**Background**
Makers of I beams and trailer chassis beams still fit web and flanges together by hand on trestles. They need a beam welding gantry line: a bed that clamps the loose plates, with travelling gantry equipment that presses them true and welds the seams.

**Goals**
- Beams up to 13.6 m (trailer length) and 3 t, 200 to 500 mm deep, straight or tapered on one side, with flanges 120 to 200 mm wide.
- Push flange to web with at least 15 kN at each clamping point, and press the web flat with at least 8 kN.
- All four seams of the longest beam in at most 50 minutes of arc time, at 0.7 m/min. Empty travel of at least 2 m/min.
- A full-length pass without a pause for flux or cooling.
- Web 0.75 to 1.0 m above the floor.

**Constraints**
- Floor space 20.5 x 3.5 m, height 3.1 m. A crane loads from above.
- At most 9.5 t.
- The buyer supplies two 630 A submerged arc sources, 2 mm wire on 300 mm ISO 544 spools, 400 V three-phase, air at 6 bar, and oil at 70 bar (150 bar at most) with a second, lower regulated outlet.
- Flux dust and spatter everywhere. EN ISO 12100 and EN 60204-1 apply, with a stop within reach on both sides.
- Six lines a year. Works cost at most EUR 110,000, without power sources, pump and floor cabinet.
- We are a machine builder with machining, sheet and plate work, welding, heat treatment and a paint booth for pieces up to 5 m. Suppliers offer castings, forgings, extrusions, mouldings, printed parts, gears, spinning, coatings and standard components.

## Design

**What the beam asks for**

The load cases are a 3 t beam at rest, 15 kN or more across the bed at each clamp, 8 kN or more down on the web, and gantries that must move steadily. Four 13.6 m seams at 0.7 m/min take 78 minutes with one torch and 39 with two. So there are two torches.

**1. Lay the web flat**

A web standing on edge, 500 mm high and 13.6 m long, must be held upright all the way. Lying flat, it rests by its weight, and both flanges can be pushed against it horizontally. The straight flange lies against fixed stops, and any taper is taken up on the clamp side. The price is that the beam is turned over once, for the lower two seams.

**2. Two gantries**

The ram and the torches need the same strip across the bed, so one gantry would have to carry them one behind the other, and the ram's thrust would pass through the frame that guides the torches. We separate them. Parked at opposite ends, they leave about 14.9 m open for the crane. With their own lengths of about 1.3 and 2.1 m, that makes rails of 18.3 m.

**3. An open bed**

A 20 mm table top of 13.6 x 2.3 m weighs 4.9 t. Twelve cross members of 100 x 300 x 10 mm tube weigh about 1.5 t. With the table, the estimated 8.3 t line would weigh 11.7 t, over the 9.5 t allowed. They stand 1,230 mm apart, with one step of 1,070 mm.

Each member takes its own clamp force. At 150 bar that is 46.7 kN, 337 mm above the tube's middle: 15.7 kN m, or under 40 MPa with the direct pull. None of this force has to pass through legs or rails.

**4. Push in a straight line**

Air at 6 bar needs a 178 mm bore for 15 kN. Oil at 70 bar gives 21.8 kN from 63 mm (3,117 mm² x 7 MPa). Anchor, cylinder, slide and shoe lie on one line at the height of the web, 875 mm, so the slide is hardly tilted. Bronze gibs take its wear. The 20 mm pins see 74 MPa in double shear at 150 bar.

The shoes open to 610 mm from the stops and close to 110 mm. The web lies on pegged supports. Flange rests, set by hand, centre the loose flanges on it.

**5. Rails without machining**

Ground profile guides would need 37 m of rail on milled seats, which the cost aim speaks against. Wheels of 130 mm run on an 80 mm rail head, welded up from laser-cut strips. Those on the stop side have flanges; the others are plain, so the gauge may vary.

Driven wheels could slip, and the two sides would lose step. Each side therefore has a module 3 rack beside the rail web, mostly covered by the head, and a gearmotor with encoder. The welding drives give 100 N m on a 30 mm radius, 3.3 kN a side. An estimated 1.5 t gantry needs about 0.4 kN in all to roll and start.

**6. Hold the press gantry down**

The 80 mm ram gives 10 kN at 20 bar, and a relief valve limits it to 15 kN. The gantry weighs an estimated 0.9 t, or 8.8 kN, and would lift. Two rollers in each truck run under the rail head and hold it.

The press beam is a 200 mm box with a 41 mm slot in its floor. With 15 kN at mid-span it sees about 22 MPa and bends 0.4 mm. The ram's trolley bears on the floor out to the side walls.

**7. Let the torches cross**

Each torch leans over one flange to reach the corner at the other, so the two cross. Head A sits before its column and head B behind, which parts the torches by 378 mm along the beam.

- **Cross:** size 25 profile guides on the bridge, with 500 N at the rack.
- **Lift:** 30 N m on a 20 mm pinion radius gives 1.5 kN. The column and head that hang on it, an estimated 95 kg plus 15 kg of hoses and flux, need 1.08 kN. The worm gear and a brake hold it.
- **Trim:** a bought servo slide follows the seam, led by a probe.
- **Tilt:** 30 to 60 degrees, by hand.

**8. Keep current out of the bearings**

A phenolic arm insulates the live torch plate. The return passes through copper faces on the stops into the welded bed. Leads of 240 mm² carry 2.6 A/mm² at 630 A. One energy chain serves each gantry, and a short one each carriage.

**Making, at six lines a year**

- No part earns a press tool or a mould. Plates are laser-cut, sheets also bent, tubes and channels sawn.
- S235 for most weldments; S355 for rails, slides and shoes.
- Girders in four lengths of 4.58 m, each as long as two racks, fit the paint booth.
- Guide seats are welded on, stress relieved, then milled.
- Wheels and axles are turned; pinions hobbed from 42CrMo4.
- Hoppers are spun; pinion guards printed.
- Cylinders, gearmotors, racks, guides, bearings, chains and controls are bought.

**Assembly and service**

1. Weld and paint legs on feet, girder lengths, and cross members with their stops, with threads, running faces and weld zones masked. Set the girders on the legs, level and splice.
2. Weld in ties and cross members.
3. Fit racks, panels, trays with their cord posts, wear plates and rests. Weld on each cylinder's anchor, drop the slide through the gap in its strip, pin the cylinder and touch up the paint.
4. Run the trucks on from the rail ends, set the rollers, then bolt on the rail stops.
5. Add uprights, beams, ram and platform, then the travel drives.
6. Add carriages, columns, heads and reels.
7. Fit boxes, chains, cables and hoses.

Gibs, wear plates, contact plates and tips come off without moving a gantry from the rails.

**Check against the brief**

- **13.6 m beams:** met. Both torches share 14.8 m of travel. The parked welder limits the ram: on a beam at the middle of the rails it would stop 190 mm short of one end, even with the buffers touching. A sensor halts the gantries at most 50 mm apart, which leaves 0.38 s to stop when both run at full speed, and the welder's end switch takes another 10 mm. So the clamps are centred 250 mm from the middle of the rails, toward the press gantry's parking end, and the ram reaches the beam's end. The torches keep over 400 mm to spare at the other.
- **3 t:** met, at 1.2 kN on each of 24 supports, two at every station. With the ram's 15 kN on one as well, its 45 mm steel sees under 15 MPa. Fourteen supports would fill only seven stations, up to 2.46 m apart, where a loose 8 mm web would sag by about a centimetre. At 1.23 m it sags by less than 1 mm.
- **Depth and flanges:** met; clamps 110 to 610 mm, flange rests from 100 mm.
- **15 kN and 8 kN:** met, 21.8 and 10 kN.
- **Arc time:** met, 39 of 50 minutes in two set-ups.
- **Travel:** met, 2.6 m/min for the welder and 5.3 for the press, against 2.
- **Pass without a pause:** the hopper holds 10.8 litres against about 8.8 needed at an estimated 0.65 l/m; flux use and lead heating are to be tested. Flux is not recovered.
- **Web height:** met, 875 mm, between 750 and 1,000.
- **Space:** met, 18.3 x 2.97 m, and 2.77 m high with the columns up, within 20.5 x 3.5 x 3.1 m.
- **Mass:** met by estimate, 8.3 of 9.5 t.
- **Dust and spatter:** bearings and guide blocks are sealed; to be tested. The control boxes are not: their fans draw air through open slots, so they need filters, or closed boxes with a cooler, before release.
- **Safety:** stop buttons on both sides of both gantries and a cord along each side of the bed; the risk assessment to EN ISO 12100 and the electrical checks to EN 60204-1 are to be done. On the far side the gantries' buttons may stand 16.8 m apart, so the cord there runs on nine posts outside the chain tray, 600 mm above the floor, where no moving chain or arm comes before it. The posts stand over 100 mm clear of the passing chain shelves, so that no hand is caught; an arm needs 120 mm (EN ISO 13854), so they must move 20 mm further out.
- **Cost:** not costed, so the EUR 110,000 isn't shown to be kept; bought parts and shop hours have to be summed first. Welded rails, plain wheels and standard drives serve it.

Weak spots that stay open: torch B can reach the left upright, so the controller must keep it clear; that limit has to be programmed, and proved on the line before hand-over. For long runs below 40 degrees, head A needs a second flux hose of 450 mm, which isn't in the model yet and must be added as a loose part. Valve and nozzle are then at most 412 mm apart, and the fitted hose of about 520 mm would sag and lose its fall. At 60 degrees they are 500 mm apart, and only the long one reaches. The short hose's fall is to be tested with the flux.

design.py (build123d, millimetres) builds the pieces and their assembly, and ends with product, the parts list, where each made piece names the folder of its shop programs. Its other words: bodies: what moves as one, the first standing still; joins: how the copies of a body hold; joints: a tree, each at 0 in the pose drawn; stops: copies that meet at the end of a range; couples: gears, screws, belts and cables; cables: drawn only; order: each copy with the way it comes from, and how far; show: about six seconds of the product at work; carries: the load of its use; yearly: how many are made in a year; spec: the ratings, loads, sizes and flows of such a product; drives: what moves each axis; tools: tool points with their payload. Part 1 of 5:

FILE: design.py
"""Beam welding gantry line: a clamping bed, a press gantry and a twin-head welding gantry."""
import math
from collections import defaultdict

from build123d import *


# Bed
BAY, BAYS, GAUGE = 2000, 9, 2300
BED_MID, RAIL_X = BAY * BAYS / 2, GAUGE / 2
FOOT, FOOT_T, FOOT_OUT = 200, 20, 30
ANCHOR_PITCH = (140, 130)  # M16 floor anchors
JACK_D, JACK_L = 20, 40  # a levelling screw in each foot, under the rail
LEG_W, LEG_D, LEG_WALL, LEG_H, LEG_OUT = 180, 70, 8, 510, 55
FLANGE_W, FLANGE_T, WEB_H, WEB_T = 80, 10, 120, 15
RAIL_WEB_H, RAIL_WEB_T = 60, 20
GIRDER_Z = FOOT_T + LEG_H
GIRDER_MID = GIRDER_Z + FLANGE_T + WEB_H / 2
GIRDER_TOP = GIRDER_Z + 2 * FLANGE_T + WEB_H
RAIL_TOP = GIRDER_TOP + RAIL_WEB_H + FLANGE_T
PINION_TEETH, BACKLASH = 20, 0.2
TRAVEL_M, RACK_TEETH, RACK_W, RACK_HOLE_IN = 3, 243, 30, 9  # racks under the rail heads
FILLET_WELD, RACK_SETTING = 4, 3  # the racks clear the web's weld, and are set in slots parallel to the guiding rail
RACK_X = RAIL_WEB_T / 2 + FILLET_WELD + RACK_SETTING
RACK_L = RACK_TEETH * math.pi * TRAVEL_M
RACK_HOLE_COUNT, RACK_HOLE_PITCH = 10, 250
RACK_HOLES = [RACK_L / 2 + (k - (RACK_HOLE_COUNT - 1) / 2) * RACK_HOLE_PITCH for k in range(RACK_HOLE_COUNT)]
SECTIONS, SECTION = 4, 2 * RACK_L  # each girder comes in lengths that fit the paint booth
RAIL_HALF = SECTIONS * SECTION / 2
RAIL_START = BED_MID - RAIL_HALF
RACK_SCREWS = [k * RACK_L + y for k in range(2 * SECTIONS) for y in RACK_HOLES]
SPLICE = (300, 90, 15)  # welded on at erection
RAIL_STOP, RAIL_STOP_AT = (50, 58, 18), (330, 590)
PANEL_T, PANEL_OUT, PANEL_LIP, PANEL_TUCK = 2, 18, 33, 30
PANEL_BOTTOM, PANEL_KINK, PANEL_TOP = 35, 170, 505
PANEL_SCREW_Z = (220, 365)
END_PANEL_T, END_BOLT_OUT, END_BOLT_Z = 16, 18, (70, 480)
TIE_D, TIE_WALL, TIE_Y = 50, 6, -110
TRAY_L, TRAY_W, TRAY_H, TRAY_T, TRAY_Z = BAY, 220, 90, 3, 60
TRAY_SCREW_IN = 45
TRAY_SCREW_Y = [s * (TRAY_L / 2 - TRAY_SCREW_IN) for s in (-1, 1)]
BEARER, BEARER_Y = (40, TRAY_Z, 3, 200), 700
CHAIN_W, CHAIN_H, CHAIN_SIDE, CHAIN_FLOOR, CHAIN_END_L = {"Wide": 116, "Narrow": 66}, 50, 8, 7.5, 60  # energy chains
CHAIN_R, CHAIN_SCREW = 200, {"Wide": 35, "Narrow": 15}
LANE_X, CHAIN_FIXED_Y, LOOP_WAY = {"Wide": 73, "Narrow": 170}, {"Wide": 100, "Narrow": -350}, {"Wide": 1, "Narrow": -1}
GANTRY_CHAIN = {"Weld": "Wide", "Press": "Narrow"}
TROUGH_L, TROUGH_H, TROUGH_FLOOR, TROUGH_WALL, LANE_PLAY, GLIDE_BAR, FEED_IN_L = 17800, 110, 4, 2, 2, (15, 6), 220
TROUGH_SCREW_Y = (-800, 800)
SUPPLY_PITCH, SUPPLY_Y = 340, (-500, 0)
SUPPLY_BOX, SUPPLY_RISE = (100, 310, 140), 65  # it stands above its screws, so that the welding leads have room to bend under it
RELIEF_AT = (-30, 70, 25)
MAINS_Y, OIL_Y = (BED_MID + y for y in SUPPLY_Y)
RETURN_Y, RETURN_PITCH, RETURN_Z, LEG_EARTH_Z = 4 * BAY, 60, 300, 400  # welding return and earth
RETURN_PAD = (110, 50, 20)
LUG_L, LUG_T, LEAD_D = 70, 6, 30  # 240 mm2 welding leads
EARTH_LUG, TOOTHED_WASHER = (10, 5.3, 1), (10, 5.3, 0.6)
EARTH_LUG_L = 19
CAM = (65, 100, 20)  # end-of-travel cams
CORD_OUT, CORD_EYE, CORD_SWITCH_Y, SWITCH_PAD = 35, (50, 30, 6), 17500, (200, 40, 10)  # stop cord along the working side
CORD_EYES_Y, CORD_WEB_X = [k * BAY for k in range(BAYS)], -RAIL_X - WEB_T / 2
# The far side's stop cord runs on posts outside the chain tray, clear of the supply box and the oil manifold
CORD_POST, CORD_POST_X, POST_BEARER_L = (30, 30, GIRDER_MID - CORD_OUT - TRAY_Z), 330, 335
CORD_POSTS_Y = [(k + 0.5) * BAY + (-BEARER_Y if k < BAYS // 2 else BEARER_Y) for k in range(BAYS)]
FAR_CORD_X = RAIL_X + LEG_OUT + CORD_POST_X

# Clamp stations
STATION_PITCH = 1230
STATIONS = [2065 + k * STATION_PITCH for k in range(6)] + [9285 + k * STATION_PITCH for k in range(6)]  # off the bed's middle, so that the ram reaches a full-length beam's end
MEMBER_W, MEMBER_H, MEMBER_WALL, MEMBER_TOP = 100, 300, 10, 688
MEMBER_END = (140, MEMBER_H, 10)
MEMBER_L = GAUGE - FLANGE_W - 2 * MEMBER_END[2]
STRIP_X, STRIP_W, STRIP_T = (-1075, 980), 120, 12
STRIP_GAP_X, STRIP_GAP_L, STRIP_NECK = 410, 230, 100  # the slide block drops on here
TABLE = MEMBER_TOP + STRIP_T
STOP_X, STOP_PLATE, STOP_GUSSET = -905, (120, 255, 18), (130, 40, 255, 20)
CONTACT, CONTACT_SCREWS = (100, 225, 8), [(0, -80), (0, 80)]  # copper faces on the stops take the welding return
STOP_BACK = STOP_X - CONTACT[2] - STOP_PLATE[2]
WEAR_X, WEAR_W, WEAR_T, WEAR_SCREW_X = (-895, -165), 100, 10, (-876, -200)
SUPPORT_X, SUPPORT_D, SUPPORT_PIN = [STOP_X + x for x in (60, 110, 160, 210, 260, 360, 460)], 45, 20
REST_X, REST_BAR, REST_LEG, REST_T, REST_BOLT_X = (-915, -275), 50, (60, 235), 10, (-815, -375)  # flange rests
REST_LIMITS, REST_BOLT_Z, REST_BOSS = (690, 825), 620, (50, 38)  # from parked to flanges 100 wide
BLOCK_W, BLOCK_TOP, BLOCK_UNDER, BLOCK_THROAT, BLOCK_PLAY = 148, 40, 25, 104, 1
GIB_W, GIB_Z, GIB_PLAY, GIB_FIT, GIB_SCREW_X = 15, (-16, 4), 0.4, 0.1, (-60, 60)  # bronze gibs in the slide blocks
GIB_MID = sum(GIB_Z) / 2
SLIDE_X, SLIDE_L, SLIDE_PLATE, SLIDE_RECESS = -100, 200, (130, 270, 20), 13
ANCHOR_X, ANCHOR_L, ANCHOR_PLATE, ANCHOR_GUSSET = 815, 140, (120, 258, 15), (125, 15, 205, 20)
CLAMP_Z, CLAMP_STROKE = 875, 500
CLEVIS_L, CLEVIS_W, CLEVIS_SLOT, CLEVIS_ROOT, CLEVIS_EYE, PIN_D = 64, 50, 21, 14, 40, 20
SHOE_X, SHOE, SHOE_Z, STEM_W, STEM_T, CHEEK_T = -295, (90, 260, 20), 720, 80, 20, 15
STEM_L = SLIDE_X - SLIDE_PLATE[2] - SHOE_X - SHOE[2]
REAR_PIN_X, ROD_PIN_X = ANCHOR_X - ANCHOR_PLATE[2] - CLEVIS_EYE, SLIDE_X + CLEVIS_EYE
CLAMP_PORTS = (130, 715)
VALVE_X, VALVE, VALVE_SCREW_PITCH, VALVE_COIL = 340, (110, 60, 60), 94, 55  # under the cross member
PIPE_PITCH, PIPE_DROP, UNION_L = 50, 38, 32
VALVE_Z = MEMBER_TOP - MEMBER_H

# The beam being welded
WORK_Y, WORK_L, WORK_H, WORK_FLANGE, WORK_WEB, WORK_Z = 7345, 8200, 200, 12, 8, CLAMP_Z
WORK_NECK, WORK_DEEP, WORK_TAPER = 200, 450, (3900, 6300)

# Trucks and travel drives
WHEEL_D, WHEEL_W, WHEEL_RIM_D, WHEEL_RIM, WHEEL_PLAY, HUB_D, HUB_L = 130, 80, 146, 5, 1, 60, 94
AXLE_D, AXLE_L, AXLE_PLAY, PULLER = 40, 202, 0.04, (10, 18)
AXLE_KEY, KEY_PLAY = dict(bore=AXLE_D, key=(12, 8, 63)), 0.3
AXLE_Z = RAIL_TOP + WHEEL_D / 2
BEARING_D, BEARING_SPIGOT, BEARING_PCD, BEARING_FLANGE, BEARING_LOCK = 145, 100, 120, 11, 33  # UCFC 208
BEARING_RING = (-8, 41.2)  # the ends of the UC 208 inner ring, from the mounting face
TRUCK_W, TRUCK_H, TRUCK_T, TRUCK_Z = 120, 190, 12, RAIL_TOP + 5
AXLE_SHIM = (50, AXLE_D, (TRUCK_W - HUB_L) / 2 + BEARING_RING[0])  # between the hub and each inner ring
DECK_W, DECK_OVER, DECK_T, SOLE_T, DECK_SCREW_X = 210, 40, 20, 15, 84
DECK_Z = TRUCK_Z + TRUCK_H
UPRIGHT_Z, UPRIGHT_H, SKIN_T, EDGE_R = DECK_Z + DECK_T + SOLE_T, 915, 10, 12
RIB_H, RIB_T, RIB_Y = 600, 10, 230
CABLE_WAY = 38  # also the vents of the closed weldments
CONDUIT, CONDUIT_L, CONDUIT_Z, CONDUIT_Y = (50, 50, 3), 780, 1040, 260  # open cable tubes on the uprights
BEAM_CONDUIT, BEAM_CONDUIT_L = (25, 25, 2), 1900
BUTTON_PLATE, BUTTON_IN, BUTTON_Z = (160, 200, 6), 97, 1300  # controls on the working side
HOOK, HOOK_L, HOOK_X = (40, 25, 8), 80, 58
HOOK_Z = TRUCK_Z - HOOK[1]
ROLLER_D, ROLLER_W, ROLLER_COLLAR, ROLLER_OFF, ROLLER_Y = 35, 18, 20, 7, (-40, 40)  # KRE 35 counter rollers under the rail heads
ROLLER_Z, EAR_L, EAR_Z = RAIL_TOP - FLANGE_T - ROLLER_D / 2, 140, 692
DRIVE_Z, DRIVE_T, DRIVE_L, DRIVE_AXIS_Y, DRIVE_W = 763, 15, 350, 250, 195
DRIVE_FLANGE, DRIVE_BOLTS = (TRUCK_W, 120, 12), [(x, z) for x in (-32, 32) for z in (805, 860)]
DRIVE_RIB, BUFFER_PLATE, BUFFER_Z, BUFFER_L = (150, 15, 95, 10), (90, 90, 12), 830, 40
GAP_SENSOR = (-33, 33)
MESH_GAP, MESH_SETTING = 1, 2  # the pinion stands off by more than the wheels float, and its bracket shifts either way
TRAVEL_R = TRAVEL_M * PINION_TEETH / 2
DRIVE_AXIS_X = RACK_X + RACK_W - TRAVEL_M + TRAVEL_R + MESH_GAP
GUARD_R, GUARD_T, GUARD_Z, GUARD_GAP, GUARD_POSTS, GUARD_POST_D = 42, 3, (664, 723), 5, [(12, -54), (12, 54)], 20  # pinion guard
# Gearboxes: centre distance, half size, half length, flange, pilot, bolt circle, screw, shaft; motor across, end
TRAVEL_BOX = dict(centres=63, half=72, face=56, flange=112, pilot=80, pcd=95, screw=8, shaft=30, motor=136, end=300)
LIFT_BOX = dict(centres=40, half=50, face=39, flange=88, pilot=60, pcd=75, screw=6, shaft=25, motor=124, end=320)
# Pinions: module, face, hub across and long, bore, DIN 6885 key, set screw
TRAVEL_PINION = dict(m=TRAVEL_M, face=28, hub=45, hub_l=16, bore=25, key=(8, 7, 36), screw=6)
SLIDE_PINION = dict(m=2, face=18, hub=30, hub_l=13, bore=14, key=(5, 5, 25), screw=5)
TRAVEL_PINION_Z = GIRDER_TOP + 2
TRAVEL_REACH = DRIVE_Z + DRIVE_T + TRAVEL_BOX["face"] - TRAVEL_PINION_Z
ARM, ARM_Z, JUNCTION_Z, JUNCTION_PITCH = (150, 640, 6), 525, 1060, 170  # chain arm
ARM_SENSOR, ARM_EARTH = (64, GIRDER_MID), (-62, 890)
TOW_Y, TOW_T = 140, 8  # the shelf that tows a chain's moving end
CLEAT_Z, CLEAT_T, CLEAT_OUT, CLEAT_SCREW, CLAMP_SCREW = 720, 52, 30, 65, 40  # cable cleats and the smaller lead clamps
SEAT_T, PAD_T = 20, 15
SEAT_Z = UPRIGHT_Z + UPRIGHT_H
BEAM_Z = SEAT_Z + SEAT_T + PAD_T

# Press gantry
PRESS_Y, PRESS_TRUCK, PRESS_WHEELBASE, PRESS_BACK = 380, 940, 600, 20
PRESS_UPRIGHT, PRESS_THICK, PRESS_CORNER = 1000, 60, (195, 285)
PRESS_SEAT, PRESS_SEAT_SCREWS = (400, 340), (330, 275)
SEAT_GUSSET, SEAT_GUSSET_Y = (100, 90, 10), (-150, 0, 150)
PRESS_BEAM, PRESS_BEAM_L, PRESS_BEAM_T, OVAL = 200, 2680, 10, (116, 82)
RAM_X, RAM_STROKE, RAM_L, RAM_OUT = -205, 400, 625, 55
RAM_FOOT_D, RAM_FOOT_L, RAM_PORTS = 56, 45, (90, RAM_L - 50)
RAM_SWITCH_Z, RAM_SWITCH = 130, (52, 80)
TROLLEY_RANGE, TROLLEY_W, TROLLEY_T, HOSE_X, HOSE_WAY = (-620, 400), 180, 12, (66, 98), 28  # the way passes a G3/8 hose nut
TROLLEY_X, LOCK_X, SLOT_BAR, TONGUE_W, TONGUE_H, NUT_ROOM = (-90, 150), (-70, 130), (80, 19.5), 40, 10.5, 46
RAM_TOP = BEAM_Z + PRESS_BEAM_T - TONGUE_H - TROLLEY_T
TRAVERSE, TRAVERSE_Y, TRAVERSE_X, TRAVERSE_MOTOR_L, TRAVERSE_SCREW_X = 40, 65, (-950, 180), 150, (-900, -385, 130)  # screw drive in the beam

# Welding gantry
WELD_Y, WELD_TRUCK, WELD_WHEELBASE, WELD_ON = 15690, 1340, 1040, 1450
WELD_THICK, WELD_FRONT, WELD_REAR = 110, (170, 190), (490, 245)
GANTRY_GAP = WELD_Y - WELD_TRUCK / 2 - BUFFER_L - (PRESS_Y + PRESS_TRUCK / 2 + DRIVE_L)
BRIDGE_FACE, BRIDGE_D, BRIDGE_H, BRIDGE_L, BRIDGE_WALL, CAP_T = 15230, 150, 250, 2710, 8, 5
BRIDGE_MID_Y, BRIDGE_MID_Z, BRIDGE_TOP = BRIDGE_FACE + BRIDGE_D / 2, BEAM_Z + BRIDGE_H / 2, BEAM_Z + BRIDGE_H
GUIDE_SEAT, GUIDE_SHOULDER = 8, 3  # flats that are welded on, then milled for the profile rails
CROSS_SEAT_L, LIFT_SEAT_X, RAIL_SEAT_Y, RACK_SEAT_Y, RACK_SEAT_LAND = 2400, (252, 1352), (-18, 32), (-15, 85), 14
TAP_ROOM = 10  # holes in the tubes, behind the seats' threads
BRIDGE_Y = BRIDGE_FACE - GUIDE_SEAT
WELD_SEAT, WELD_SEAT_SCREWS = (170, 260), (120, 210)
POST, POST_WALL, POST_Z, POST_CAP_T, PROP, PROP_Y = 60, 4, 1500, 10, 50, 15700
POST_Y = WELD_Y + WELD_TRUCK / 2 + POST / 2
LOWER_TIE, LOWER_TIE_Z, UPPER_TIE, UPPER_TIE_Z = (50, 100, 4), 1685, (40, 40, 3), 1858
PLATFORM_Y, PLATFORM_L, PLATFORM_T, PLATFORM_LIP, PLATFORM_TOP = (15500, 16450), 2600, 8, 50, 1965
GUIDE_W, GUIDE_H, GUIDE_STACK, GUIDE_BLOCK, GUIDE_BOLTS = 23, 22, 40, (84, 48), 35  # size 25 profile rail
GUIDE_PITCH = 60
CROSS_RAIL_L, CROSS_RAIL_Z, CROSS_BLOCK_X = 2380, (1985, 2115), 150
SLIDE_RACK_W, SLIDE_RACK_IN, CROSS_TEETH, LIFT_TEETH = 20, 7, 300, 72
SLIDE_R = SLIDE_PINION["m"] * PINION_TEETH / 2
SLIDE_MESH = SLIDE_RACK_W - SLIDE_PINION["m"] + SLIDE_R
CROSS_RACK_L, LIFT_RACK_L = (n * math.pi * SLIDE_PINION["m"] for n in (CROSS_TEETH, LIFT_TEETH))
CROSS_RACK_Y, CROSS_RACK_PITCH, LIFT_RACK_PITCH = 112, 350, 100
DUCT, DUCT_L, DUCT_X, DUCT_Z, DUCT_PITCH = (25, 50, 2), 800, 820, 2058, 700
CARRIAGE_X, COLUMN_Z = {"A": -815, "B": -120}, {"A": 1110, "B": 1135}
CROSS_LIMITS, LIFT_LIMITS = (-855, 680), (990, 1390)
CARRIAGE_W, CARRIAGE_T, CARRIAGE_Z, NECK_W, NECK_TOP = 400, 18, 1640, 110, 2365
SHELF_Z, SHELF_T, SHELF_SCREW_X = 2198, 10, (-170, -100, 100, 170)
SHELF_TAIL, SHELF_BACK, SHELF_WINDOW = (-150, 115), 680, (130, 220, 410)
LOOP_Y, LOOP_FIXED_X, LOOP_TOW_X, LEADS_X = 610, {"A": -400, "B": 200}, {"A": -120, "B": 76}, -22  # the carriages' energy chains
PLATFORM_CLEAT_X, CARRIAGE_CLAMP, COLUMN_CLAMP_Z = 1230, (150, 2050), 340
LIFT_AXIS_Z, LIFT_BLOCK_Z, LIFT_RAIL_X = 2310, (1710, 2050), 70
LIFT_SENSOR_Z, CROSS_SENSOR_X, CROSS_SENSOR_Z = 1820, 120, 1948
DOG, OVERRUN = (18, 8.4, 12), 5  # sleeves that serve as stops and as limit dogs
CROSS_MOTOR, CROSS_PILOT = (55, CROSS_RACK_Y + SLIDE_MESH), 50
CROSS_PINION_Z = BRIDGE_TOP + 4  # clear of the raw tube under a loaded shelf
REEL_X, REEL_Y, REEL_Z, REEL_D, REEL_W, REEL_BORE = 100, 390, 2300, 300, 100, 50.5  # ISO 544 spool S 300, at its least width and bore
SPINDLE_D, SPINDLE_COLLAR, SPINDLE_TAP, REEL_STAND, REEL_CAP = 50, (78, 20), (12, 30), (100, 10), (90, 10)
WIRE_AHEAD, WIRE_UP, WIRE_ASIDE = 180, REEL_D / 2 - 11, SPINDLE_COLLAR[1] + REEL_W / 2  # the wire conduit's gland, from the spindle's root
WIRE_ARM_W, WIRE_ARM_BEND, WIRE_CONDUIT, WIRE_SOCKET = 32, 12, 7, (12, 16)
FELT_T, FELT_SQUEEZE = 20, 3  # 6 on the widest spool
COLUMN_W, COLUMN_D, COLUMN_L, COLUMN_WALL = 200, 120, 1375, 8
LIFT_SEAT_Y = -2 * GUIDE_STACK - CARRIAGE_T
COLUMN_Y = LIFT_SEAT_Y - GUIDE_SEAT - COLUMN_D / 2
LIFT_RAIL_L, LIFT_RAIL_MID, LIFT_RACK_MID, STOP_ASIDE = 830, 690, 1116, 21

# Welding heads: x toward the other head, y up, z out from the column
HEAD_UP, HEAD_X, HEAD_H, HEAD_T, HEAD_SCREWS = 150, (-170, 270), 190, 12, (130, 156)
TRIM_W, TRIM_H, TRIM_SCREWS, TRIM_RANGE = 90, 50, [(x, y) for x in (-150, 110, 250) for y in (-54, 54)], (-70, 230)
TRIM_X = (HEAD_X[0], 310)
SADDLE_X, SADDLE_T, SADDLE_SCREWS = 25, 15, (70, 50)
ARM_REACH, ARM_T, PIVOT_BORE, LOCK_SLOT, LOCK_R, TILT, TILT_LIMITS = 165, 20, 12.05, 10.5, 50, 35, (30, 60)
LOCK_ANGLE = 90 + sum(TILT_LIMITS) / 2
PIVOT_SPRING = (25, 12.2, 5)  # five disc springs, 8 high when free: about 580 N, for 5 N m of drag
PIVOT_L = ARM_T + PIVOT_SPRING[2]
TORCH_PLATE_X, TORCH_PLATE_Y, TORCH_PLATE_T = (-172, 122), (-34, 56), 12
FEEDER_X, FEEDER_SCREWS, FEED_ROLL_D = -115, [(x, y) for x in (-160, -70) for y in (-20, 42)], 40
JAW_X, JAW_SPAN, JAW_W, JAW_H, JAW_SCREW_Y, TORCH_Z = 100, (-55, 20), 56, 40, 20, 32
JAW_SLIT, JAW_BOLTS, PINCH_X, LUG_AT, LUG_ANGLE = 2, [(x, -JAW_SCREW_Y) for x in (-13, 13)], (-38, 0), (-38, -18), 135
JAW_TOP, PROBE_UP = TORCH_Z + JAW_H / 2, 16
TORCH_D, TORCH_WALL, TORCH_X, TIP_L, WIRE_TIP = 20, 5, (-70, 280), 42, 345
NOZZLE_X, NOZZLE_D, NOZZLE_END, NOZZLE_MOUTH, NOZZLE_CONE, NOZZLE_SEAT = 235, 50, 25, 21, 30, 24  # the mouth sets the size of the flux heap
NOZZLE_L = TORCH_X[1] + TIP_L - NOZZLE_X
NOZZLE_SCREW, NOZZLE_INLET, NOZZLE_BUSH, FLUX_HOSE = 12, 40, 36, 20
STRAIGHTENER_X, STRAIGHTENER_T = (FEEDER_X - 106, FEEDER_X - 37), 6
HOPPER_AT, HOPPER_R, HOPPER_FLOOR, HOPPER_CONE, HOPPER_H, HOPPER_T, HOPPER_HOLE = (240, 160), 135, 30, 120, 260, 3, 20.5  # 11 litres
BRACKET_T, BRACKET_TOP, BRACKET_W = 6, 80, 80
ARM_SCREWS, BRACKET_SCREWS = ([(i * SADDLE_SCREWS[0] / 2, j * SADDLE_SCREWS[1] / 2) for i in (-1, 1)] for j in (-1, 1))

# Control boxes
BOX_W, BOX_D, BOX_H, BOX_T, BOX_LIP = 415, 400, 515, 2, 28
BOX_X, BOX_Y, BOX_POST = {"A": -1092, "B": -610}, 16020, 105
BOX_FEET = [(x, y) for x in (-150, 150) for y in (110, 340)]
BOX_PANEL, BOX_PANEL_AT, BOX_PANEL_SCREWS = (310, 165), (-40, 95), (286, 130)
BOX_GLAND, BOX_GLANDS = 50, [(x, 260) for x in (-70, 70)]
DOOR_SCREWS = (BOX_W - 34, 380)
VENT_PITCH, DOOR_VENT_Y, FAN, FAN_T, FAN_PITCH = 120, 160, 120, 25, 105
FAN_SCREWS = [(VENT_PITCH / 2 + i * FAN_PITCH / 2, DOOR_VENT_Y + j * FAN_PITCH / 2) for i in (-1, 1) for j in (-1, 1)]
CONTROLLER, CONTROLLER_X, CONTROLLER_SCREWS = (350, 260, 150), 25, [(-90, 170), (140, 170)]
LAMP_AT = (-175, 320)
SOCKETS_Y, SOCKETS_D, SOCKETS_H = 220, 56, 12  # the controller's plugs reach down into the box
CHASSIS_W, CHASSIS_H, CHASSIS_T, CHASSIS_Y = 340, 470, 5, (60, 370)
CHASSIS_EARTH = (-20, 45)
MODULE_PITCH, MODULE_ROWS, MODULE_X = 170, (145, 360), (-125, -42, 42, 125)
MODULE_SIZES = {"Inverter": (72, 140), "Servo drive": (50, 110), "Power supply": (72, 125), "PLC": (130, 75), "Safety relay": (90, 115),
                "Circuit breaker": (108, 75), "Contactor": (90, 95)}

CLINCH_HOLE = 6.4  # M5 self-clinching nuts
WASHERS = {6: (18, 6.4, 1.6), 8: (24, 8.4, 2), 10: (30, 10.5, 2.5), 12: (19.5, 13, 2)}  # ISO 7093; M12 is a wedge-locking pair
PITCH = {5: 0.8, 6: 1, 8: 1.25, 10: 1.5, 12: 1.75, 16: 2, 20: 2.5, 24: 3}
CLEAR = {5: 5.5, 6: 6.6, 8: 9, 10: 11, 12: 13.5, 16: 17.5}
X, Y, Z = Vector(1, 0, 0), Vector(0, 1, 0), Vector(0, 0, 1)
ON = (Align.CENTER, Align.CENTER, Align.MIN)


def at(origin=(0, 0, 0), z=Z, x=None):
    """A place by its origin and the directions of its own z and x."""
    return Location(Plane(origin, x if x is not None else Y if abs(z.X) > 0.9 else X, z))


def corners(w, h, x=0, y=0):
    return [(x + i * w / 2, y + j * h / 2) for i in (-1, 1) for j in (-1, 1)]


def polar(r, angle):
    return r * math.cos(math.radians(angle)), r * math.sin(math.radians(angle))


def bolt_circle(d):
    return [polar(d / 2, 45 + 90 * k) for k in range(4)]


def row(length, pitch):
    """Evenly spaced places about the middle of a length."""
    count = int((length - 40) // pitch) + 1
    return [(k - (count - 1) / 2) * pitch for k in range(count)]


def slab(x, y, z, mode=Mode.ADD):
    """A block between two values on each axis; one value is a width about zero."""
    spans = [v if isinstance(v, tuple) else (-v / 2, v / 2) for v in (x, y, z)]
    with Locations(tuple(min(s) for s in spans)):
        Box(*(abs(b - a) for a, b in spans), align=Align.MIN, mode=mode)


def rod(d, start, end, place=Location(), mode=Mode.ADD):
    """A cylinder along the z of a place."""
    with Locations(place * Pos(0, 0, start)):
        Cylinder(d / 2, end - start, align=ON, mode=mode)


def holes(d, points):
    """Holes along z, right through."""
    with Locations(*points):
        Hole(d / 2)


def bores(d, depth, points, out):
    """Holes of a given depth into the face that looks toward out."""
    with Locations(*[at(p, -out) for p in points]):
        Cylinder(d / 2, depth, align=ON, mode=Mode.SUBTRACT)


def blind_taps(d, depth, points, out):
    """Blind tapped holes, drilled three pitches deeper than the thread."""
    core, deep = round(d - PITCH[d], 1), depth + 3 * PITCH[d]
    bores(d, depth, points, out)
    bores(core, deep, points, out)
    with Locations(*[at(p, -out) * Pos(0, 0, deep) for p in points]):
        Cone(core / 2, 0, 0.3 * core, align=ON, mode=Mode.SUBTRACT)


def countersinks(d, points, top):
    """Seats for ISO 10642 heads."""
    with Locations(*[(x, y, top) for x, y in points]):
        CounterSinkHole(CLEAR[d] / 2, 1.12 * d, counter_sink_angle=90)


def slots(length, width, points, angle=0):
    """Slots along z, right through; length is overall."""
    with BuildSketch() as sketch:
        with Locations(*points):
            SlotOverall(length, width, rotation=angle)
    extrude(sketch.sketch, 50, both=True, mode=Mode.SUBTRACT)


def window(w, h, point, depth):
    """An opening with round corners, from z = 0 up."""
    with BuildSketch() as sketch:
        with Locations(point):
            RectangleRounded(w, h, 15)
    extrude(sketch.sketch, depth, mode=Mode.SUBTRACT)


def outline(points, plane=Plane.XY, radius=0):
    """A sketch through corner points, which may all be rounded."""
    turn = sum(a[0] * b[1] - a[1] * b[0] for a, b in zip(points, [*points[1:], points[0]]))
    with BuildSketch(plane) as sketch:
        Polygon(*(points if turn > 0 else points[::-1]), align=None)
        if radius:
            fillet(sketch.vertices(), radius)
    return sketch.sketch


def turned(points, mode=Mode.ADD):
    """Revolves a half section of (radius, z) about z."""
    revolve(outline(points, Plane.XZ), Axis.Z, mode=mode)


def folded(points, t, r, plane):
    """The section of a bent sheet that lies to the left of the points, with inner radius r."""
    line = [Vector(*p) for p in points]
    ways = [(b - a).normalized() for a, b in zip(line, line[1:])]
    pairs = list(zip([ways[0], *ways], [*ways, ways[-1]]))
    other = [p + Z.cross(a + b) * (t / (1 + a.dot(b))) for p, (a, b) in zip(line, pairs)]
    with BuildSketch(plane) as sketch:
        Polygon(*[(p.X, p.Y) for p in line + other[::-1]], align=None)
        for p, q, (a, b) in list(zip(line, other, pairs))[1:-1]:
            outer, inner = (p, q) if a.cross(b).Z > 0 else (q, p)
            fillet(sketch.vertices().sort_by_distance(outer)[0], r + t)
            fillet(sketch.vertices().sort_by_distance(inner)[0], r)
    return sketch.sketch


def hollow(w, h, wall, plane):
    """A cold-formed hollow section."""
    with BuildSketch(plane) as sketch:
        RectangleRounded(w, h, 2 * wall)
        RectangleRounded(w - 2 * wall, h - 2 * wall, wall, mode=Mode.SUBTRACT)
    return sketch.sketch


def channel(w, h, wall, plane):
    a, b = w / 2, w / 2 - wall
    return outline([(-a, 0), (a, 0), (a, h), (b, h), (b, wall), (-b, wall), (-b, h), (-a, h)], plane)


def plate(w, h, t, *patterns, radius=0):
    """A plate about its middle, on z = 0, with patterns of (diameter, points)."""
    with BuildPart() as part:
        with BuildSketch():
            RectangleRounded(w, h, radius) if radius else Rectangle(w, h)
        extrude(amount=t)
        for d, points in patterns:
            holes(d, points)
    return part.part


def gusset(foot, top, h, t):
    with BuildPart() as part:
        extrude(outline([(0, 0), (foot, 0), (top, h), (0, h)]), t / 2, both=True)
    return part.part


def tube(w, h, wall, length):
    with BuildPart() as part:
        extrude(hollow(w, h, wall, Plane.YZ), length / 2, both=True)
    return part.part


# ---- Bed ----

def make_foot():
    return plate(FOOT, FOOT, FOOT_T, (22, corners(*ANCHOR_PITCH)), (JACK_D, [(-FOOT_OUT, 0)]), radius=6)


def leg(end_bolts=False, tray=False):
    with BuildPart() as part:
        extrude(channel(LEG_W, LEG_D, LEG_WALL, Plane.XY), LEG_H)
        bores(6, LEG_W, [(LEG_W / 2, LEG_OUT, z - FOOT_T) for z in PANEL_SCREW_Z], X)
        if end_bolts:
            bores(CLEAR[16], LEG_W, [(LEG_W / 2, LEG_OUT - END_BOLT_OUT, z - FOOT_T) for z in END_BOLT_Z], X)
        if tray:
            bores(8, LEG_WALL, [(s * TRAY_SCREW_IN, 0, TRAY_Z + TRAY_H / 2 - FOOT_T) for s in (-1, 1)], -Y)
            bores(5, LEG_WALL, [(0, 0, LEG_EARTH_Z - FOOT_T)], -Y)
    return part.part


def make_leg():
    return leg()


def make_corner_leg():
    return leg(end_bolts=True)


def make_tray_leg():
    return leg(tray=True)


def make_tray_corner_leg():
    return leg(end_bolts=True, tray=True)


def make_girder_flange():
    return plate(SECTION, FLANGE_W, FLANGE_T)


def make_girder_web():
    return plate(SECTION, WEB_H, WEB_T)


def make_rack_flange():
    with BuildPart() as part:
        slab(SECTION, FLANGE_W, (0, FLANGE_T))
        slots(8 + 2 * RACK_SETTING, 10, [(k * RACK_L + x - SECTION / 2, -RACK_X - RACK_HOLE_IN) for k in range(2) for x in RACK_HOLES], 90)
    return part.part


def make_rail_web():
    return plate(SECTION, RAIL_WEB_H, RAIL_WEB_T, (16, [(s * (SECTION / 2 - x), 0) for s in (-1, 1) for x in RAIL_STOP_AT]))


def make_rail_head():
    return plate(SECTION, FLANGE_W, FLANGE_T)


def make_splice_plate():
    return plate(*SPLICE, radius=5)


def make_rail_stop():
    return plate(*RAIL_STOP, (CLEAR[16], [(0, 0)]))


def make_side_panel():
    """x along the bed, y up, z inward."""
    half, start = (BAY - LEG_W) / 2, PANEL_KINK + 20
    with BuildPart() as part:
        face = folded([(PANEL_BOTTOM, PANEL_TUCK), (PANEL_KINK, 0), (PANEL_TOP, 0)], PANEL_T, PANEL_T, Plane.YZ)
        extrude(face, half - 3 * PANEL_T, both=True)
        lips = folded([(-half, PANEL_LIP), (-half, 0), (half, 0), (half, PANEL_LIP)], PANEL_T, PANEL_T, Plane.XZ.offset(-PANEL_TOP))
        extrude(lips, PANEL_TOP - start)
        bores(CLEAR[6], 2 * half, [(half, z, PANEL_OUT) for z in PANEL_SCREW_Z], X)
    return part.part


def make_end_panel():
    bolts = [(s * (RAIL_X + END_BOLT_OUT), z - FOOT_T - LEG_H / 2) for s in (-1, 1) for z in END_BOLT_Z]
    return plate(GAUGE + 2 * LEG_OUT, LEG_H, END_PANEL_T, (16, bolts))


def make_end_tie():
    with BuildPart() as part:
        extrude(channel(WEB_H, TIE_D, TIE_WALL, Plane.YZ), (GAUGE - WEB_T) / 2, both=True)
    return part.part


def chain_screws(size, x=0, y=0):
    return [(x + s * CHAIN_SCREW[size], y) for s in (-1, 1)]


FIXED_END_SCREWS = [p for size, x in LANE_X.items() for p in chain_screws(size, x, CHAIN_FIXED_Y[size])]
TROUGH_SCREWS = [(LANE_X["Wide"], (k + 0.5) * BAY - BED_MID + y) for k in range(BAYS) for y in TROUGH_SCREW_Y]


def feed_ins(depth):
    """The leads reach each chain's fixed end from below."""
    for size, x in LANE_X.items():
        window(CHAIN_W[size] - 2 * CHAIN_SIDE, FEED_IN_L, (x, CHAIN_FIXED_Y[size] - LOOP_WAY[size] * (CHAIN_END_L + FEED_IN_L / 2)), depth)


def make_chain_tray():
    with BuildPart() as part:
        extrude(folded([(0, TRAY_H), (0, 0), (TRAY_W, 0), (TRAY_W, TRAY_H)], TRAY_T, TRAY_T, Plane.XZ), TRAY_L / 2, both=True)
        bores(CLEAR[8], TRAY_T, [(0, y, TRAY_H / 2) for y in TRAY_SCREW_Y], -X)
        bores(CLEAR[6], TRAY_T, [(TRAY_W, y + s * SUPPLY_PITCH / 2, TRAY_H / 2) for y in SUPPLY_Y for s in (-1, 1)], X)
        holes(6, FIXED_END_SCREWS + [(LANE_X["Wide"], y) for y in TROUGH_SCREW_Y])
        feed_ins(TRAY_T)
    return part.part


def make_tray_bearer():
    return tube(*BEARER)


def make_post_bearer():
    """It reaches out from under the tray to carry a cord post."""
    return tube(*BEARER[:3], POST_BEARER_L)


def make_cord_post():
    return plate(*CORD_POST)


def make_limit_cam():
    return plate(*CAM)


def make_return_pad():
    """It stays bare under the return lugs."""
    return plate(*RETURN_PAD, (10, [(s * RETURN_PITCH / 2, 0) for s in (-1, 1)]))


def make_cord_eye():
    return plate(*CORD_EYE, (12, [(CORD_OUT - CORD_EYE[0] / 2, 0)]))


def make_switch_pad():
    return plate(*SWITCH_PAD, (6, [(s * JUNCTION_PITCH / 2, 0) for s in (-1, 1)]))


# ---- Clamp stations ----

def make_cross_member():
    with BuildPart() as part:
        extrude(hollow(MEMBER_W, MEMBER_H, MEMBER_WALL, Plane.YZ), MEMBER_L / 2, both=True)
        bores(6, MEMBER_WALL, [(VALVE_X + s * VALVE_SCREW_PITCH / 2, 0, -MEMBER_H / 2) for s in (-1, 1)], -Z)
    return part.part


def make_member_end():
    return plate(*MEMBER_END, (12, [(0, -100)]))


def make_guide_strip():
    with BuildPart() as part:
        slab(STRIP_X, STRIP_W, (0, STRIP_T))
        with BuildSketch():
            with Locations((STRIP_GAP_X, -STRIP_W / 2), (STRIP_GAP_X, STRIP_W / 2)):
                RectangleRounded(STRIP_GAP_L, STRIP_W - STRIP_NECK, 8)
        extrude(amount=STRIP_T, mode=Mode.SUBTRACT)
        holes(8, [(x, 0) for x in WEAR_SCREW_X])
        holes(SUPPORT_PIN + 1, [(x, 0) for x in SUPPORT_X])
    return part.part


def make_wear_plate():
    with BuildPart() as part:
        slab(WEAR_X, WEAR_W, (0, WEAR_T))
        holes(SUPPORT_PIN + 0.5, [(x, 0) for x in SUPPORT_X])
        countersinks(8, [(x, 0) for x in WEAR_SCREW_X], WEAR_T)
    return part.part


SUPPORT_H = WORK_Z - WORK_WEB / 2 - TABLE - WEAR_T
SUPPORT_PROFILE = [(SUPPORT_PIN / 2 - 1, -20), (SUPPORT_PIN / 2, -19), (SUPPORT_PIN / 2, 0), (SUPPORT_D / 2 - 1, 0),
                   (SUPPORT_D / 2, 1), (SUPPORT_D / 2, SUPPORT_H - 2), (SUPPORT_D / 2 - 2, SUPPORT_H)]


def make_web_support():
    with BuildPart() as part:
        turned([(0, SUPPORT_PROFILE[0][1]), *SUPPORT_PROFILE, (0, SUPPORT_H)])
    return part.part


def make_flange_rest():
    """It carries both loose flanges, and is set half their width under the web's middle."""
    (low, high), (leg_w, leg_h) = REST_LIMITS, REST_LEG
    with BuildPart() as part:
        slab(REST_X, (-REST_BAR, 0), (0, REST_T))
        for x in REST_BOLT_X:
            slab((x - leg_w / 2, x + leg_w / 2), (-leg_h, 0), (0, REST_T))
        fillet(part.edges().filter_by(Axis.Z), 6)
        slots(high - low + 10, 10.5, [(x, REST_BOLT_Z - (low + high) / 2) for x in REST_BOLT_X], 90)
    return part.part


def make_rest_boss():
    side, length = REST_BOSS
    with BuildPart() as part:
        slab(side, side, (0, length))
        blind_taps(10, 18, [(0, 0, length)], Z)
    return part.part


def make_stop_plate():
    """Its face is milled, and stays bare under the contact plate."""
    return plate(*STOP_PLATE, (8, CONTACT_SCREWS))


def make_contact_plate():
    w, h, t = CONTACT
    with BuildPart() as part:
        slab(w, h, (0, t))
        countersinks(8, CONTACT_SCREWS, t)
    return part.part


def make_stop_gusset():
    return gusset(*STOP_GUSSET)


def make_slide_block():
    """A block with a T-slot for two gibs; the guide strip's top is z = 0."""
    slot = BLOCK_THROAT + 2 * GIB_W
    with BuildPart() as part:
        slab((0, SLIDE_L), BLOCK_W, (-BLOCK_UNDER, BLOCK_TOP))
        slab((0, SLIDE_L), BLOCK_THROAT, (-BLOCK_UNDER, SLIDE_RECESS), Mode.SUBTRACT)
        slab((0, SLIDE_L), slot, (GIB_Z[0] - GIB_FIT, GIB_Z[1]), Mode.SUBTRACT)
        for s in (-1, 1):
            bores(CLEAR[5], (BLOCK_W - slot) / 2, [(SLIDE_L / 2 + x, s * BLOCK_W / 2, GIB_MID) for x in GIB_SCREW_X], Y * s)
    return part.part


def make_gib():
    """It wraps one bare edge of the guide strip, and takes the wear."""
    face = BLOCK_THROAT / 2
    with BuildPart() as part:
        slab(SLIDE_L, (face, face + GIB_W), GIB_Z)
        slab(SLIDE_L, (face, STRIP_W / 2 + GIB_PLAY), (-STRIP_T - GIB_PLAY, 0), Mode.SUBTRACT)
        bores(5, GIB_W, [(x, face + GIB_W, GIB_MID) for x in GIB_SCREW_X], Y)
    return part.part


def make_anchor_block():
    """A saddle that is welded over the guide strip."""
    with BuildPart() as part:
        slab((0, ANCHOR_L), BLOCK_W, (-BLOCK_UNDER, BLOCK_TOP))
        slab((0, ANCHOR_L), STRIP_W + BLOCK_PLAY, (-BLOCK_UNDER, 0), Mode.SUBTRACT)
    return part.part


def make_slide_plate():
    return plate(*SLIDE_PLATE, radius=8)


def make_anchor_plate():
    return plate(*ANCHOR_PLATE, radius=8)


def make_anchor_gusset():
    return gusset(*ANCHOR_GUSSET)


def make_clevis():
    with BuildPart() as part:
        slab((0, CLEVIS_L), CLEVIS_W, CLEVIS_W)
        slab((CLEVIS_ROOT, CLEVIS_L), CLEVIS_W, CLEVIS_SLOT, Mode.SUBTRACT)
        holes(PIN_D, [(CLEVIS_EYE, 0)])
    return part.part


def make_shoe():
    return plate(*SHOE, radius=8)


def make_shoe_stem():
    return plate(STEM_L, STEM_W, STEM_T)


def make_stem_cheek():
    return plate(CLEVIS_L, CLEVIS_W, CHEEK_T)


# ---- Trucks and drives ----

def truck_side(length, wheelbase):
    axles = [(s * wheelbase / 2, AXLE_Z - TRUCK_Z - TRUCK_H / 2) for s in (-1, 1)]
    screws = [(x + u, y + v) for x, y in axles for u, v in bolt_circle(BEARING_PCD)]
    return plate(length, TRUCK_H, TRUCK_T, (BEARING_SPIGOT + 0.5, axles), (12, screws))


def make_press_truck_side():
    return truck_side(PRESS_TRUCK, PRESS_WHEELBASE)


def make_roller_side():
    """The inner side of a press truck: its ear carries the rollers that take the ram's thrust."""
    middle = TRUCK_Z + TRUCK_H / 2
    with BuildPart() as part:
        add(make_press_truck_side())
        slab(EAR_L, (EAR_Z - middle, 0), (0, TRUCK_T))
        fillet(part.edges().filter_by(Axis.Z).filter_by_position(Axis.X, -EAR_L, EAR_L), 8)
        holes(ROLLER_COLLAR, [(y, ROLLER_Z - middle) for y in ROLLER_Y])
    return part.part


def make_weld_truck_side():
    return truck_side(WELD_TRUCK, WELD_WHEELBASE)


def truck_end(*patterns):
    middle = TRUCK_Z + TRUCK_H / 2
    return plate(TRUCK_W - 2 * TRUCK_T, TRUCK_H, TRUCK_T, *[(d, [(x, z - middle) for x, z in points]) for d, points in patterns])


def make_truck_end():
    return truck_end()


def make_buffer_end():
    return truck_end((10, [(0, BUFFER_Z)]))


def make_drive_end():
    return truck_end((10, DRIVE_BOLTS))


def deck_screws(length):
    return [(s * DECK_SCREW_X, k * (length / 2 - 30)) for s in (-1, 1) for k in (-1, 0, 1)]


def deck(length, t, d):
    return plate(DECK_W, length + 2 * DECK_OVER, t, (d, deck_screws(length)), (CABLE_WAY, [(0, 0)]))


def make_press_deck():
    return deck(PRESS_TRUCK, DECK_T, CLEAR[12])


def make_weld_deck():
    return deck(WELD_TRUCK, DECK_T, CLEAR[12])


def make_press_sole():
    return deck(PRESS_TRUCK, SOLE_T, 12)


def make_weld_sole():
    return deck(WELD_TRUCK, SOLE_T, 12)


def make_hook():
    w, h, t = HOOK
    with BuildPart() as part:
        extrude(outline([(0, 0), (w, 0), (w, t), (t, t), (t, h), (0, h)], Plane.YZ), HOOK_L / 2, both=True)
    return part.part


def both_ways(half):
    """A turned profile from its half above z = 0."""
    return [(r, -z) for r, z in half[::-1]] + half


TREAD_HALF, RIM_HALF = (FLANGE_W + WHEEL_PLAY) / 2, (FLANGE_W + WHEEL_PLAY) / 2 + WHEEL_RIM
PLAIN_WHEEL = both_ways([(WHEEL_D / 2, WHEEL_W / 2 - 2), (WHEEL_D / 2 - 2, WHEEL_W / 2), (HUB_D / 2, WHEEL_W / 2), (HUB_D / 2, HUB_L / 2)])
FLANGED_WHEEL = both_ways([(WHEEL_D / 2, TREAD_HALF), (WHEEL_RIM_D / 2, TREAD_HALF), (WHEEL_RIM_D / 2, RIM_HALF - 1), (WHEEL_RIM_D / 2 - 1, RIM_HALF),
                           (HUB_D / 2, RIM_HALF), (HUB_D / 2, HUB_L / 2)])
JOURNAL_R = (AXLE_D - AXLE_PLAY) / 2
AXLE_PROFILE = both_ways([(JOURNAL_R, AXLE_L / 2 - 2), (JOURNAL_R - 1, AXLE_L / 2)])


def bore_profile(d, low, high, lead=0.5):
    """A bore from its upper mouth to its lower, with a lead-in at both."""
    return [(d / 2 + lead, high), (d / 2, high - lead), (d / 2, low + lead), (d / 2 + lead, low)]


def wheel(profile):
    """Keyed on its axle with a sliding fit; the inner rings of the two bearings locate its hub, through shims."""
    with BuildPart() as part:
        turned(profile + bore_profile(AXLE_D, -HUB_L / 2, HUB_L / 2))
        slab((0, keyway_top(**AXLE_KEY)), AXLE_KEY["key"][0], HUB_L, Mode.SUBTRACT)
    return part.part


def make_plain_wheel():
    return wheel(PLAIN_WHEEL)


def make_flanged_wheel():
    return wheel(FLANGED_WHEEL)


def make_axle():
    with BuildPart() as part:
        turned([(0, -AXLE_L / 2), *AXLE_PROFILE, (0, AXLE_L / 2)])
        key_seat(AXLE_KEY, Mode.SUBTRACT)
        for s in (-1, 1):
            blind_taps(*PULLER, [(0, 0, s * AXLE_L / 2)], Z * s)
    return part.part


def make_drive_flange():
    return plate(*DRIVE_FLANGE, (10 + 2 * MESH_SETTING, [(x, z - DRIVE_Z - DRIVE_FLANGE[1] / 2) for x, z in DRIVE_BOLTS]))


def make_drive_base():
    """x outward from the rail's middle, y from the truck's end."""
    half, step, box = TRUCK_W / 2, DRIVE_AXIS_Y - 85, TRAVEL_BOX
    with BuildPart() as part:
        extrude(outline([(-half, DRIVE_FLANGE[2]), (half, DRIVE_FLANGE[2]), (half, step - 20), (half + 20, step), (DRIVE_W, step),
                         (DRIVE_W, DRIVE_L), (-half, DRIVE_L)]), DRIVE_T / 2, both=True)
        holes(box["pilot"] + 0.5, [(DRIVE_AXIS_X, DRIVE_AXIS_Y)])
        holes(CLEAR[8], [(DRIVE_AXIS_X + x, DRIVE_AXIS_Y + y) for x, y in bolt_circle(box["pcd"])])
        holes(6, [(DRIVE_AXIS_X + x, DRIVE_AXIS_Y + y) for x, y in GUARD_POSTS])
    return part.part


def make_pinion_guard():
    """A cup about the pinion's axis that reaches over the rack and closes both nips; x points away from the rail."""
    (low, high), r, t = GUARD_Z, GUARD_R, GUARD_T
    back, tips = RACK_X + GUARD_GAP - DRIVE_AXIS_X, RACK_X + RACK_W + GUARD_GAP - DRIVE_AXIS_X
    with BuildPart() as part:
        rod(2 * r, low, high)
        slab((back, 0), 2 * r, GUARD_Z)
        for x, y in GUARD_POSTS:
            rod(GUARD_POST_D, high, DRIVE_Z, Pos(x, y))
            slab((x - GUARD_POST_D / 2, x + GUARD_POST_D / 2), (y / 2, y), (high, high + 2 * t))
        rod(2 * (r - t), low + t, high - t, mode=Mode.SUBTRACT)
        slab((back, 0), 2 * (r - t), (low + t, high - t), Mode.SUBTRACT)
        slab((back, tips), 2 * r, (low, GIRDER_TOP + RACK_W + GUARD_GAP), Mode.SUBTRACT)
        rod(TRAVEL_BOX["shaft"] + 4, high - t, high, mode=Mode.SUBTRACT)
        slab((back, 0), TRAVEL_BOX["shaft"] + 4, (high - t, high), Mode.SUBTRACT)
        bores(CLEAR[6], DRIVE_Z - high, [(x, y, DRIVE_Z) for x, y in GUARD_POSTS], Z)
    return part.part

def make_drive_rib():
    return gusset(*DRIVE_RIB)


def make_buffer_plate():
    return plate(*BUFFER_PLATE, (12, [GAP_SENSOR]))


def gear_outline(m):
    """Involute teeth of 20 degrees, one of them on +x."""
    pitch = m * PINION_TEETH / 2
    base, root, tip = pitch * math.cos(math.radians(20)), pitch - 1.25 * m, pitch + m

    def roll(r):
        return math.tan(math.acos(base / r)) - math.acos(base / r)

    def half(r):
        return math.degrees((math.pi * m / 2 - BACKLASH) / (2 * pitch) + roll(pitch) - roll(r))

    flank, step = (base, pitch, tip), 360 / PINION_TEETH
    with BuildSketch() as sketch:
        with BuildLine():
            for a in (k * step for k in range(PINION_TEETH)):
                for s in (-1, 1):
                    Line(polar(root, a + s * half(base)), polar(base, a + s * half(base)))
                    ThreePointArc(*[polar(r, a + s * half(r)) for r in flank])
                ThreePointArc(*[polar(tip, a + s * half(tip)) for s in (-1, 0, 1)])
                ThreePointArc(polar(root, a + half(base)), polar(root, a + step / 2), polar(root, a + step - half(base)))
        make_face()
    return sketch.sketch


def keyway_top(bore, key):
    """DIN 6885 hub keyway, from the axis."""
    return bore / 2 + {5: 2.3, 8: 3.3, 12: 3.3}[key[0]]


def pinion(m, face, hub, hub_l, bore, key, screw):
    with BuildPart() as part:
        extrude(gear_outline(m), face, dir=Z)
        rod(hub, face, face + hub_l)
        turned([(0, face + hub_l), *bore_profile(bore, 0, face + hub_l), (0, 0)], Mode.SUBTRACT)
        slab((0, keyway_top(bore, key)), key[0], (0, face + hub_l), Mode.SUBTRACT)
        bores(screw, hub / 2, [(0, hub / 2, face + hub_l / 2)], Y)
    return part.part


def make_travel_pinion():
    return pinion(**TRAVEL_PINION)


def make_slide_pinion():
    return pinion(**SLIDE_PINION)


def make_chain_arm():
    middle = ARM_Z + ARM[1] / 2
    screws = [p for s in (-1, 1) for p in ((0, JUNCTION_Z + s * JUNCTION_PITCH / 2), (s * CLEAT_SCREW, CLEAT_Z))]
    patterns = (5, [ARM_EARTH]), (6, screws), (12, [ARM_SENSOR])
    return plate(*ARM, *[(d, [(y, z - middle) for y, z in points]) for d, points in patterns], radius=10)


def make_chain_shelf():
    """It lies under the chain arm; x from the tray's inner edge."""
    arm, near, far = DECK_W / 2 + ARM[2] / 2 - LEG_OUT, TOW_Y - CHAIN_END_L / 2, TOW_Y + CHAIN_END_L / 2
    with BuildPart() as part:
        slab((arm - 25, arm + 12), (-ARM[0] / 2 - 8, far), TOW_T)
        slab((15, TRAY_W - 15), (near, far), TOW_T)
        fillet(part.edges().filter_by(Axis.Z), 5)
        holes(6, [p for size, x in LANE_X.items() for p in chain_screws(size, x, TOW_Y)])
    return part.part


# ---- Uprights and beams ----

def skin(width, front, rear):
    half, h = width / 2, UPRIGHT_H
    with BuildPart() as part:
        extrude(outline([(-half, 0), (half, 0), (half, h - rear[1]), (half - rear[0], h), (front[0] - half, h), (-half, h - front[1])]), SKIN_T)
    return part.part


def edge_band(corner, top, thick):
    """The strip that closes one edge of an upright, up to the vent in its top."""
    with BuildPart() as part:
        line = [(0, 0), (0, UPRIGHT_H - corner[1]), (-corner[0], UPRIGHT_H), (CABLE_WAY / 2 - top, UPRIGHT_H)]
        extrude(folded(line, SKIN_T, EDGE_R, Plane.XY), thick / 2 - SKIN_T, both=True)
    return part.part


def make_press_skin():
    return skin(PRESS_UPRIGHT, PRESS_CORNER, PRESS_CORNER)


def make_press_edge():
    return edge_band(PRESS_CORNER, PRESS_UPRIGHT / 2, PRESS_THICK)


def make_press_rib():
    return plate(PRESS_THICK - 2 * SKIN_T, RIB_H, RIB_T)


def make_weld_skin():
    return skin(WELD_TRUCK, WELD_FRONT, WELD_REAR)


def make_weld_front_edge():
    return edge_band(WELD_FRONT, BRIDGE_MID_Y - WELD_Y + WELD_TRUCK / 2, WELD_THICK)


def make_weld_rear_edge():
    return edge_band(WELD_REAR, WELD_Y + WELD_TRUCK / 2 - BRIDGE_MID_Y, WELD_THICK)


def make_weld_rib():
    return plate(WELD_THICK - 2 * SKIN_T, RIB_H, RIB_T)


def make_press_seat():
    return plate(*PRESS_SEAT, SEAT_T, (12, corners(*PRESS_SEAT_SCREWS)), (CABLE_WAY, [(0, 0)]))


def make_weld_seat():
    return plate(*WELD_SEAT, SEAT_T, (12, corners(*WELD_SEAT_SCREWS)), (CABLE_WAY, [(0, 0)]))


def pad(size, screws):
    with BuildPart() as part:
        slab(*size, (0, PAD_T))
        holes(CABLE_WAY, [(0, 0)])
        countersinks(12, corners(*screws), PAD_T)
    return part.part


def make_press_pad():
    return pad(PRESS_SEAT, PRESS_SEAT_SCREWS)


def make_bridge_pad():
    return pad(WELD_SEAT, WELD_SEAT_SCREWS)


def make_seat_gusset():
    w, h, t = SEAT_GUSSET
    with BuildPart() as part:
        with BuildSketch():
            with BuildLine():
                Polyline((w, -15), (w, 0), (0, 0), (0, -h), (15, -h))
                RadiusArc((15, -h), (w, -15), h)
            make_face()
        extrude(amount=t / 2, both=True)
    return part.part


def make_upright_conduit():
    return tube(*CONDUIT, CONDUIT_L)


def make_beam_conduit():
    return tube(*BEAM_CONDUIT, BEAM_CONDUIT_L)


def make_button_plate():
    return plate(*BUTTON_PLATE, (6, [(0, s * JUNCTION_PITCH / 2) for s in (-1, 1)]), radius=3)


def make_press_beam_floor():
    """It lies with its underside up."""
    start, end = (RAM_X + a + b for a, b in zip(TROLLEY_RANGE, TROLLEY_X))
    with BuildPart() as part:
        slab(PRESS_BEAM_L, PRESS_BEAM, (0, PRESS_BEAM_T))
        slab((start, end), TONGUE_W + 1, (0, PRESS_BEAM_T), Mode.SUBTRACT)
        holes(CABLE_WAY, [(-RAIL_X, 0), (RAIL_X, 0)])
        countersinks(8, [(x, -TRAVERSE_Y) for x in TRAVERSE_SCREW_X], PRESS_BEAM_T)
    return part.part


def make_press_beam_side():
    return plate(PRESS_BEAM_L, PRESS_BEAM - 2 * PRESS_BEAM_T, PRESS_BEAM_T)


def make_press_beam_top():
    return plate(PRESS_BEAM_L, PRESS_BEAM, PRESS_BEAM_T)


def make_press_beam_cap():
    with BuildPart() as part:
        with BuildSketch():
            Rectangle(PRESS_BEAM, PRESS_BEAM)
            Ellipse(OVAL[0] / 2, OVAL[1] / 2, mode=Mode.SUBTRACT)
        extrude(amount=PRESS_BEAM_T)
    return part.part


def make_press_trolley():
    """It spreads the ram's thrust over the beam's floor, out to the side walls."""
    with BuildPart() as part:
        slab(TROLLEY_X, TROLLEY_W, (0, TROLLEY_T))
        fillet(part.edges().filter_by(Axis.Z), 10)
        holes(25, [(0, 0)])
        holes(CLEAR[12], [(x, 0) for x in LOCK_X])
        slots(HOSE_X[1] - HOSE_X[0] + HOSE_WAY, HOSE_WAY, [(sum(HOSE_X) / 2, 0)])
    return part.part


def make_slot_bar():
    """It slides in the beam's slot, greased; its tongue keeps the trolley clear of the floor until the ram presses."""
    with BuildPart() as part:
        slab(TROLLEY_X, SLOT_BAR[0], (0, SLOT_BAR[1]))
        slab(TROLLEY_X, TONGUE_W, (-TONGUE_H, 0))
        holes(NUT_ROOM, [(0, 0)])
        holes(CLEAR[12], [(LOCK_X[0], 0)])
        holes(12, [(LOCK_X[1], 0)])
        slots(HOSE_X[1] - HOSE_X[0] + HOSE_WAY, HOSE_WAY, [(sum(HOSE_X) / 2, 0)])
    return part.part


RAM_FOOT_PROFILE = [(RAM_FOOT_D / 2 - 6, 0), (RAM_FOOT_D / 2, 6), (RAM_FOOT_D / 2, RAM_FOOT_L - 4), (RAM_FOOT_D / 2 - 4, RAM_FOOT_L)]


def make_press_foot():
    with BuildPart() as part:
        turned([(0, 0), *RAM_FOOT_PROFILE, (0, RAM_FOOT_L)])
        blind_taps(16, 24, [(0, 0, RAM_FOOT_L)], Z)
    return part.part


CROSS_STOP_X = [x + s * (CROSS_BLOCK_X + GUIDE_BLOCK[0] / 2 + DOG[0] / 2) for x, s in zip(CROSS_LIMITS, (-1, 1))]
LIFT_STOP_Z = [z + s * (GUIDE_BLOCK[0] / 2 + DOG[0] / 2) - end for z, s, end in zip(LIFT_BLOCK_Z, (-1, 1), LIFT_LIMITS[::-1])]
CROSS_DOG_X = [x + s * (CROSS_SENSOR_X - OVERRUN) for x, s in zip(CROSS_LIMITS, (-1, 1))]
LIFT_DOG_Z = [LIFT_SENSOR_Z - end + s * OVERRUN for end, s in zip(LIFT_LIMITS, (-1, 1))]
CROSS_SEAT_TAPS = {6: [(x, 0) for x in row(CROSS_RAIL_L, GUIDE_PITCH)], 8: [(x, STOP_ASIDE) for x in CROSS_STOP_X]}
LIFT_SEAT_TAPS = {6: [(LIFT_RAIL_MID + z, 0) for z in row(LIFT_RAIL_L, GUIDE_PITCH)], 8: [(z, STOP_ASIDE) for z in LIFT_STOP_Z]}
RACK_SEAT_TAPS = {5: [(LIFT_RACK_MID + z, SLIDE_MESH - SLIDE_RACK_IN) for z in row(LIFT_RACK_L, LIFT_RACK_PITCH)],
                  6: [(z, LIFT_RAIL_X) for z, _ in LIFT_SEAT_TAPS[6]], 8: [(z, 0) for z in LIFT_DOG_Z]}
RAIL_SHOULDER = (RAIL_SEAT_Y[0], -GUIDE_W / 2)
RACK_SEAT_SHOULDER = (LIFT_RAIL_X - GUIDE_W / 2 - RACK_SEAT_LAND, LIFT_RAIL_X - GUIDE_W / 2)
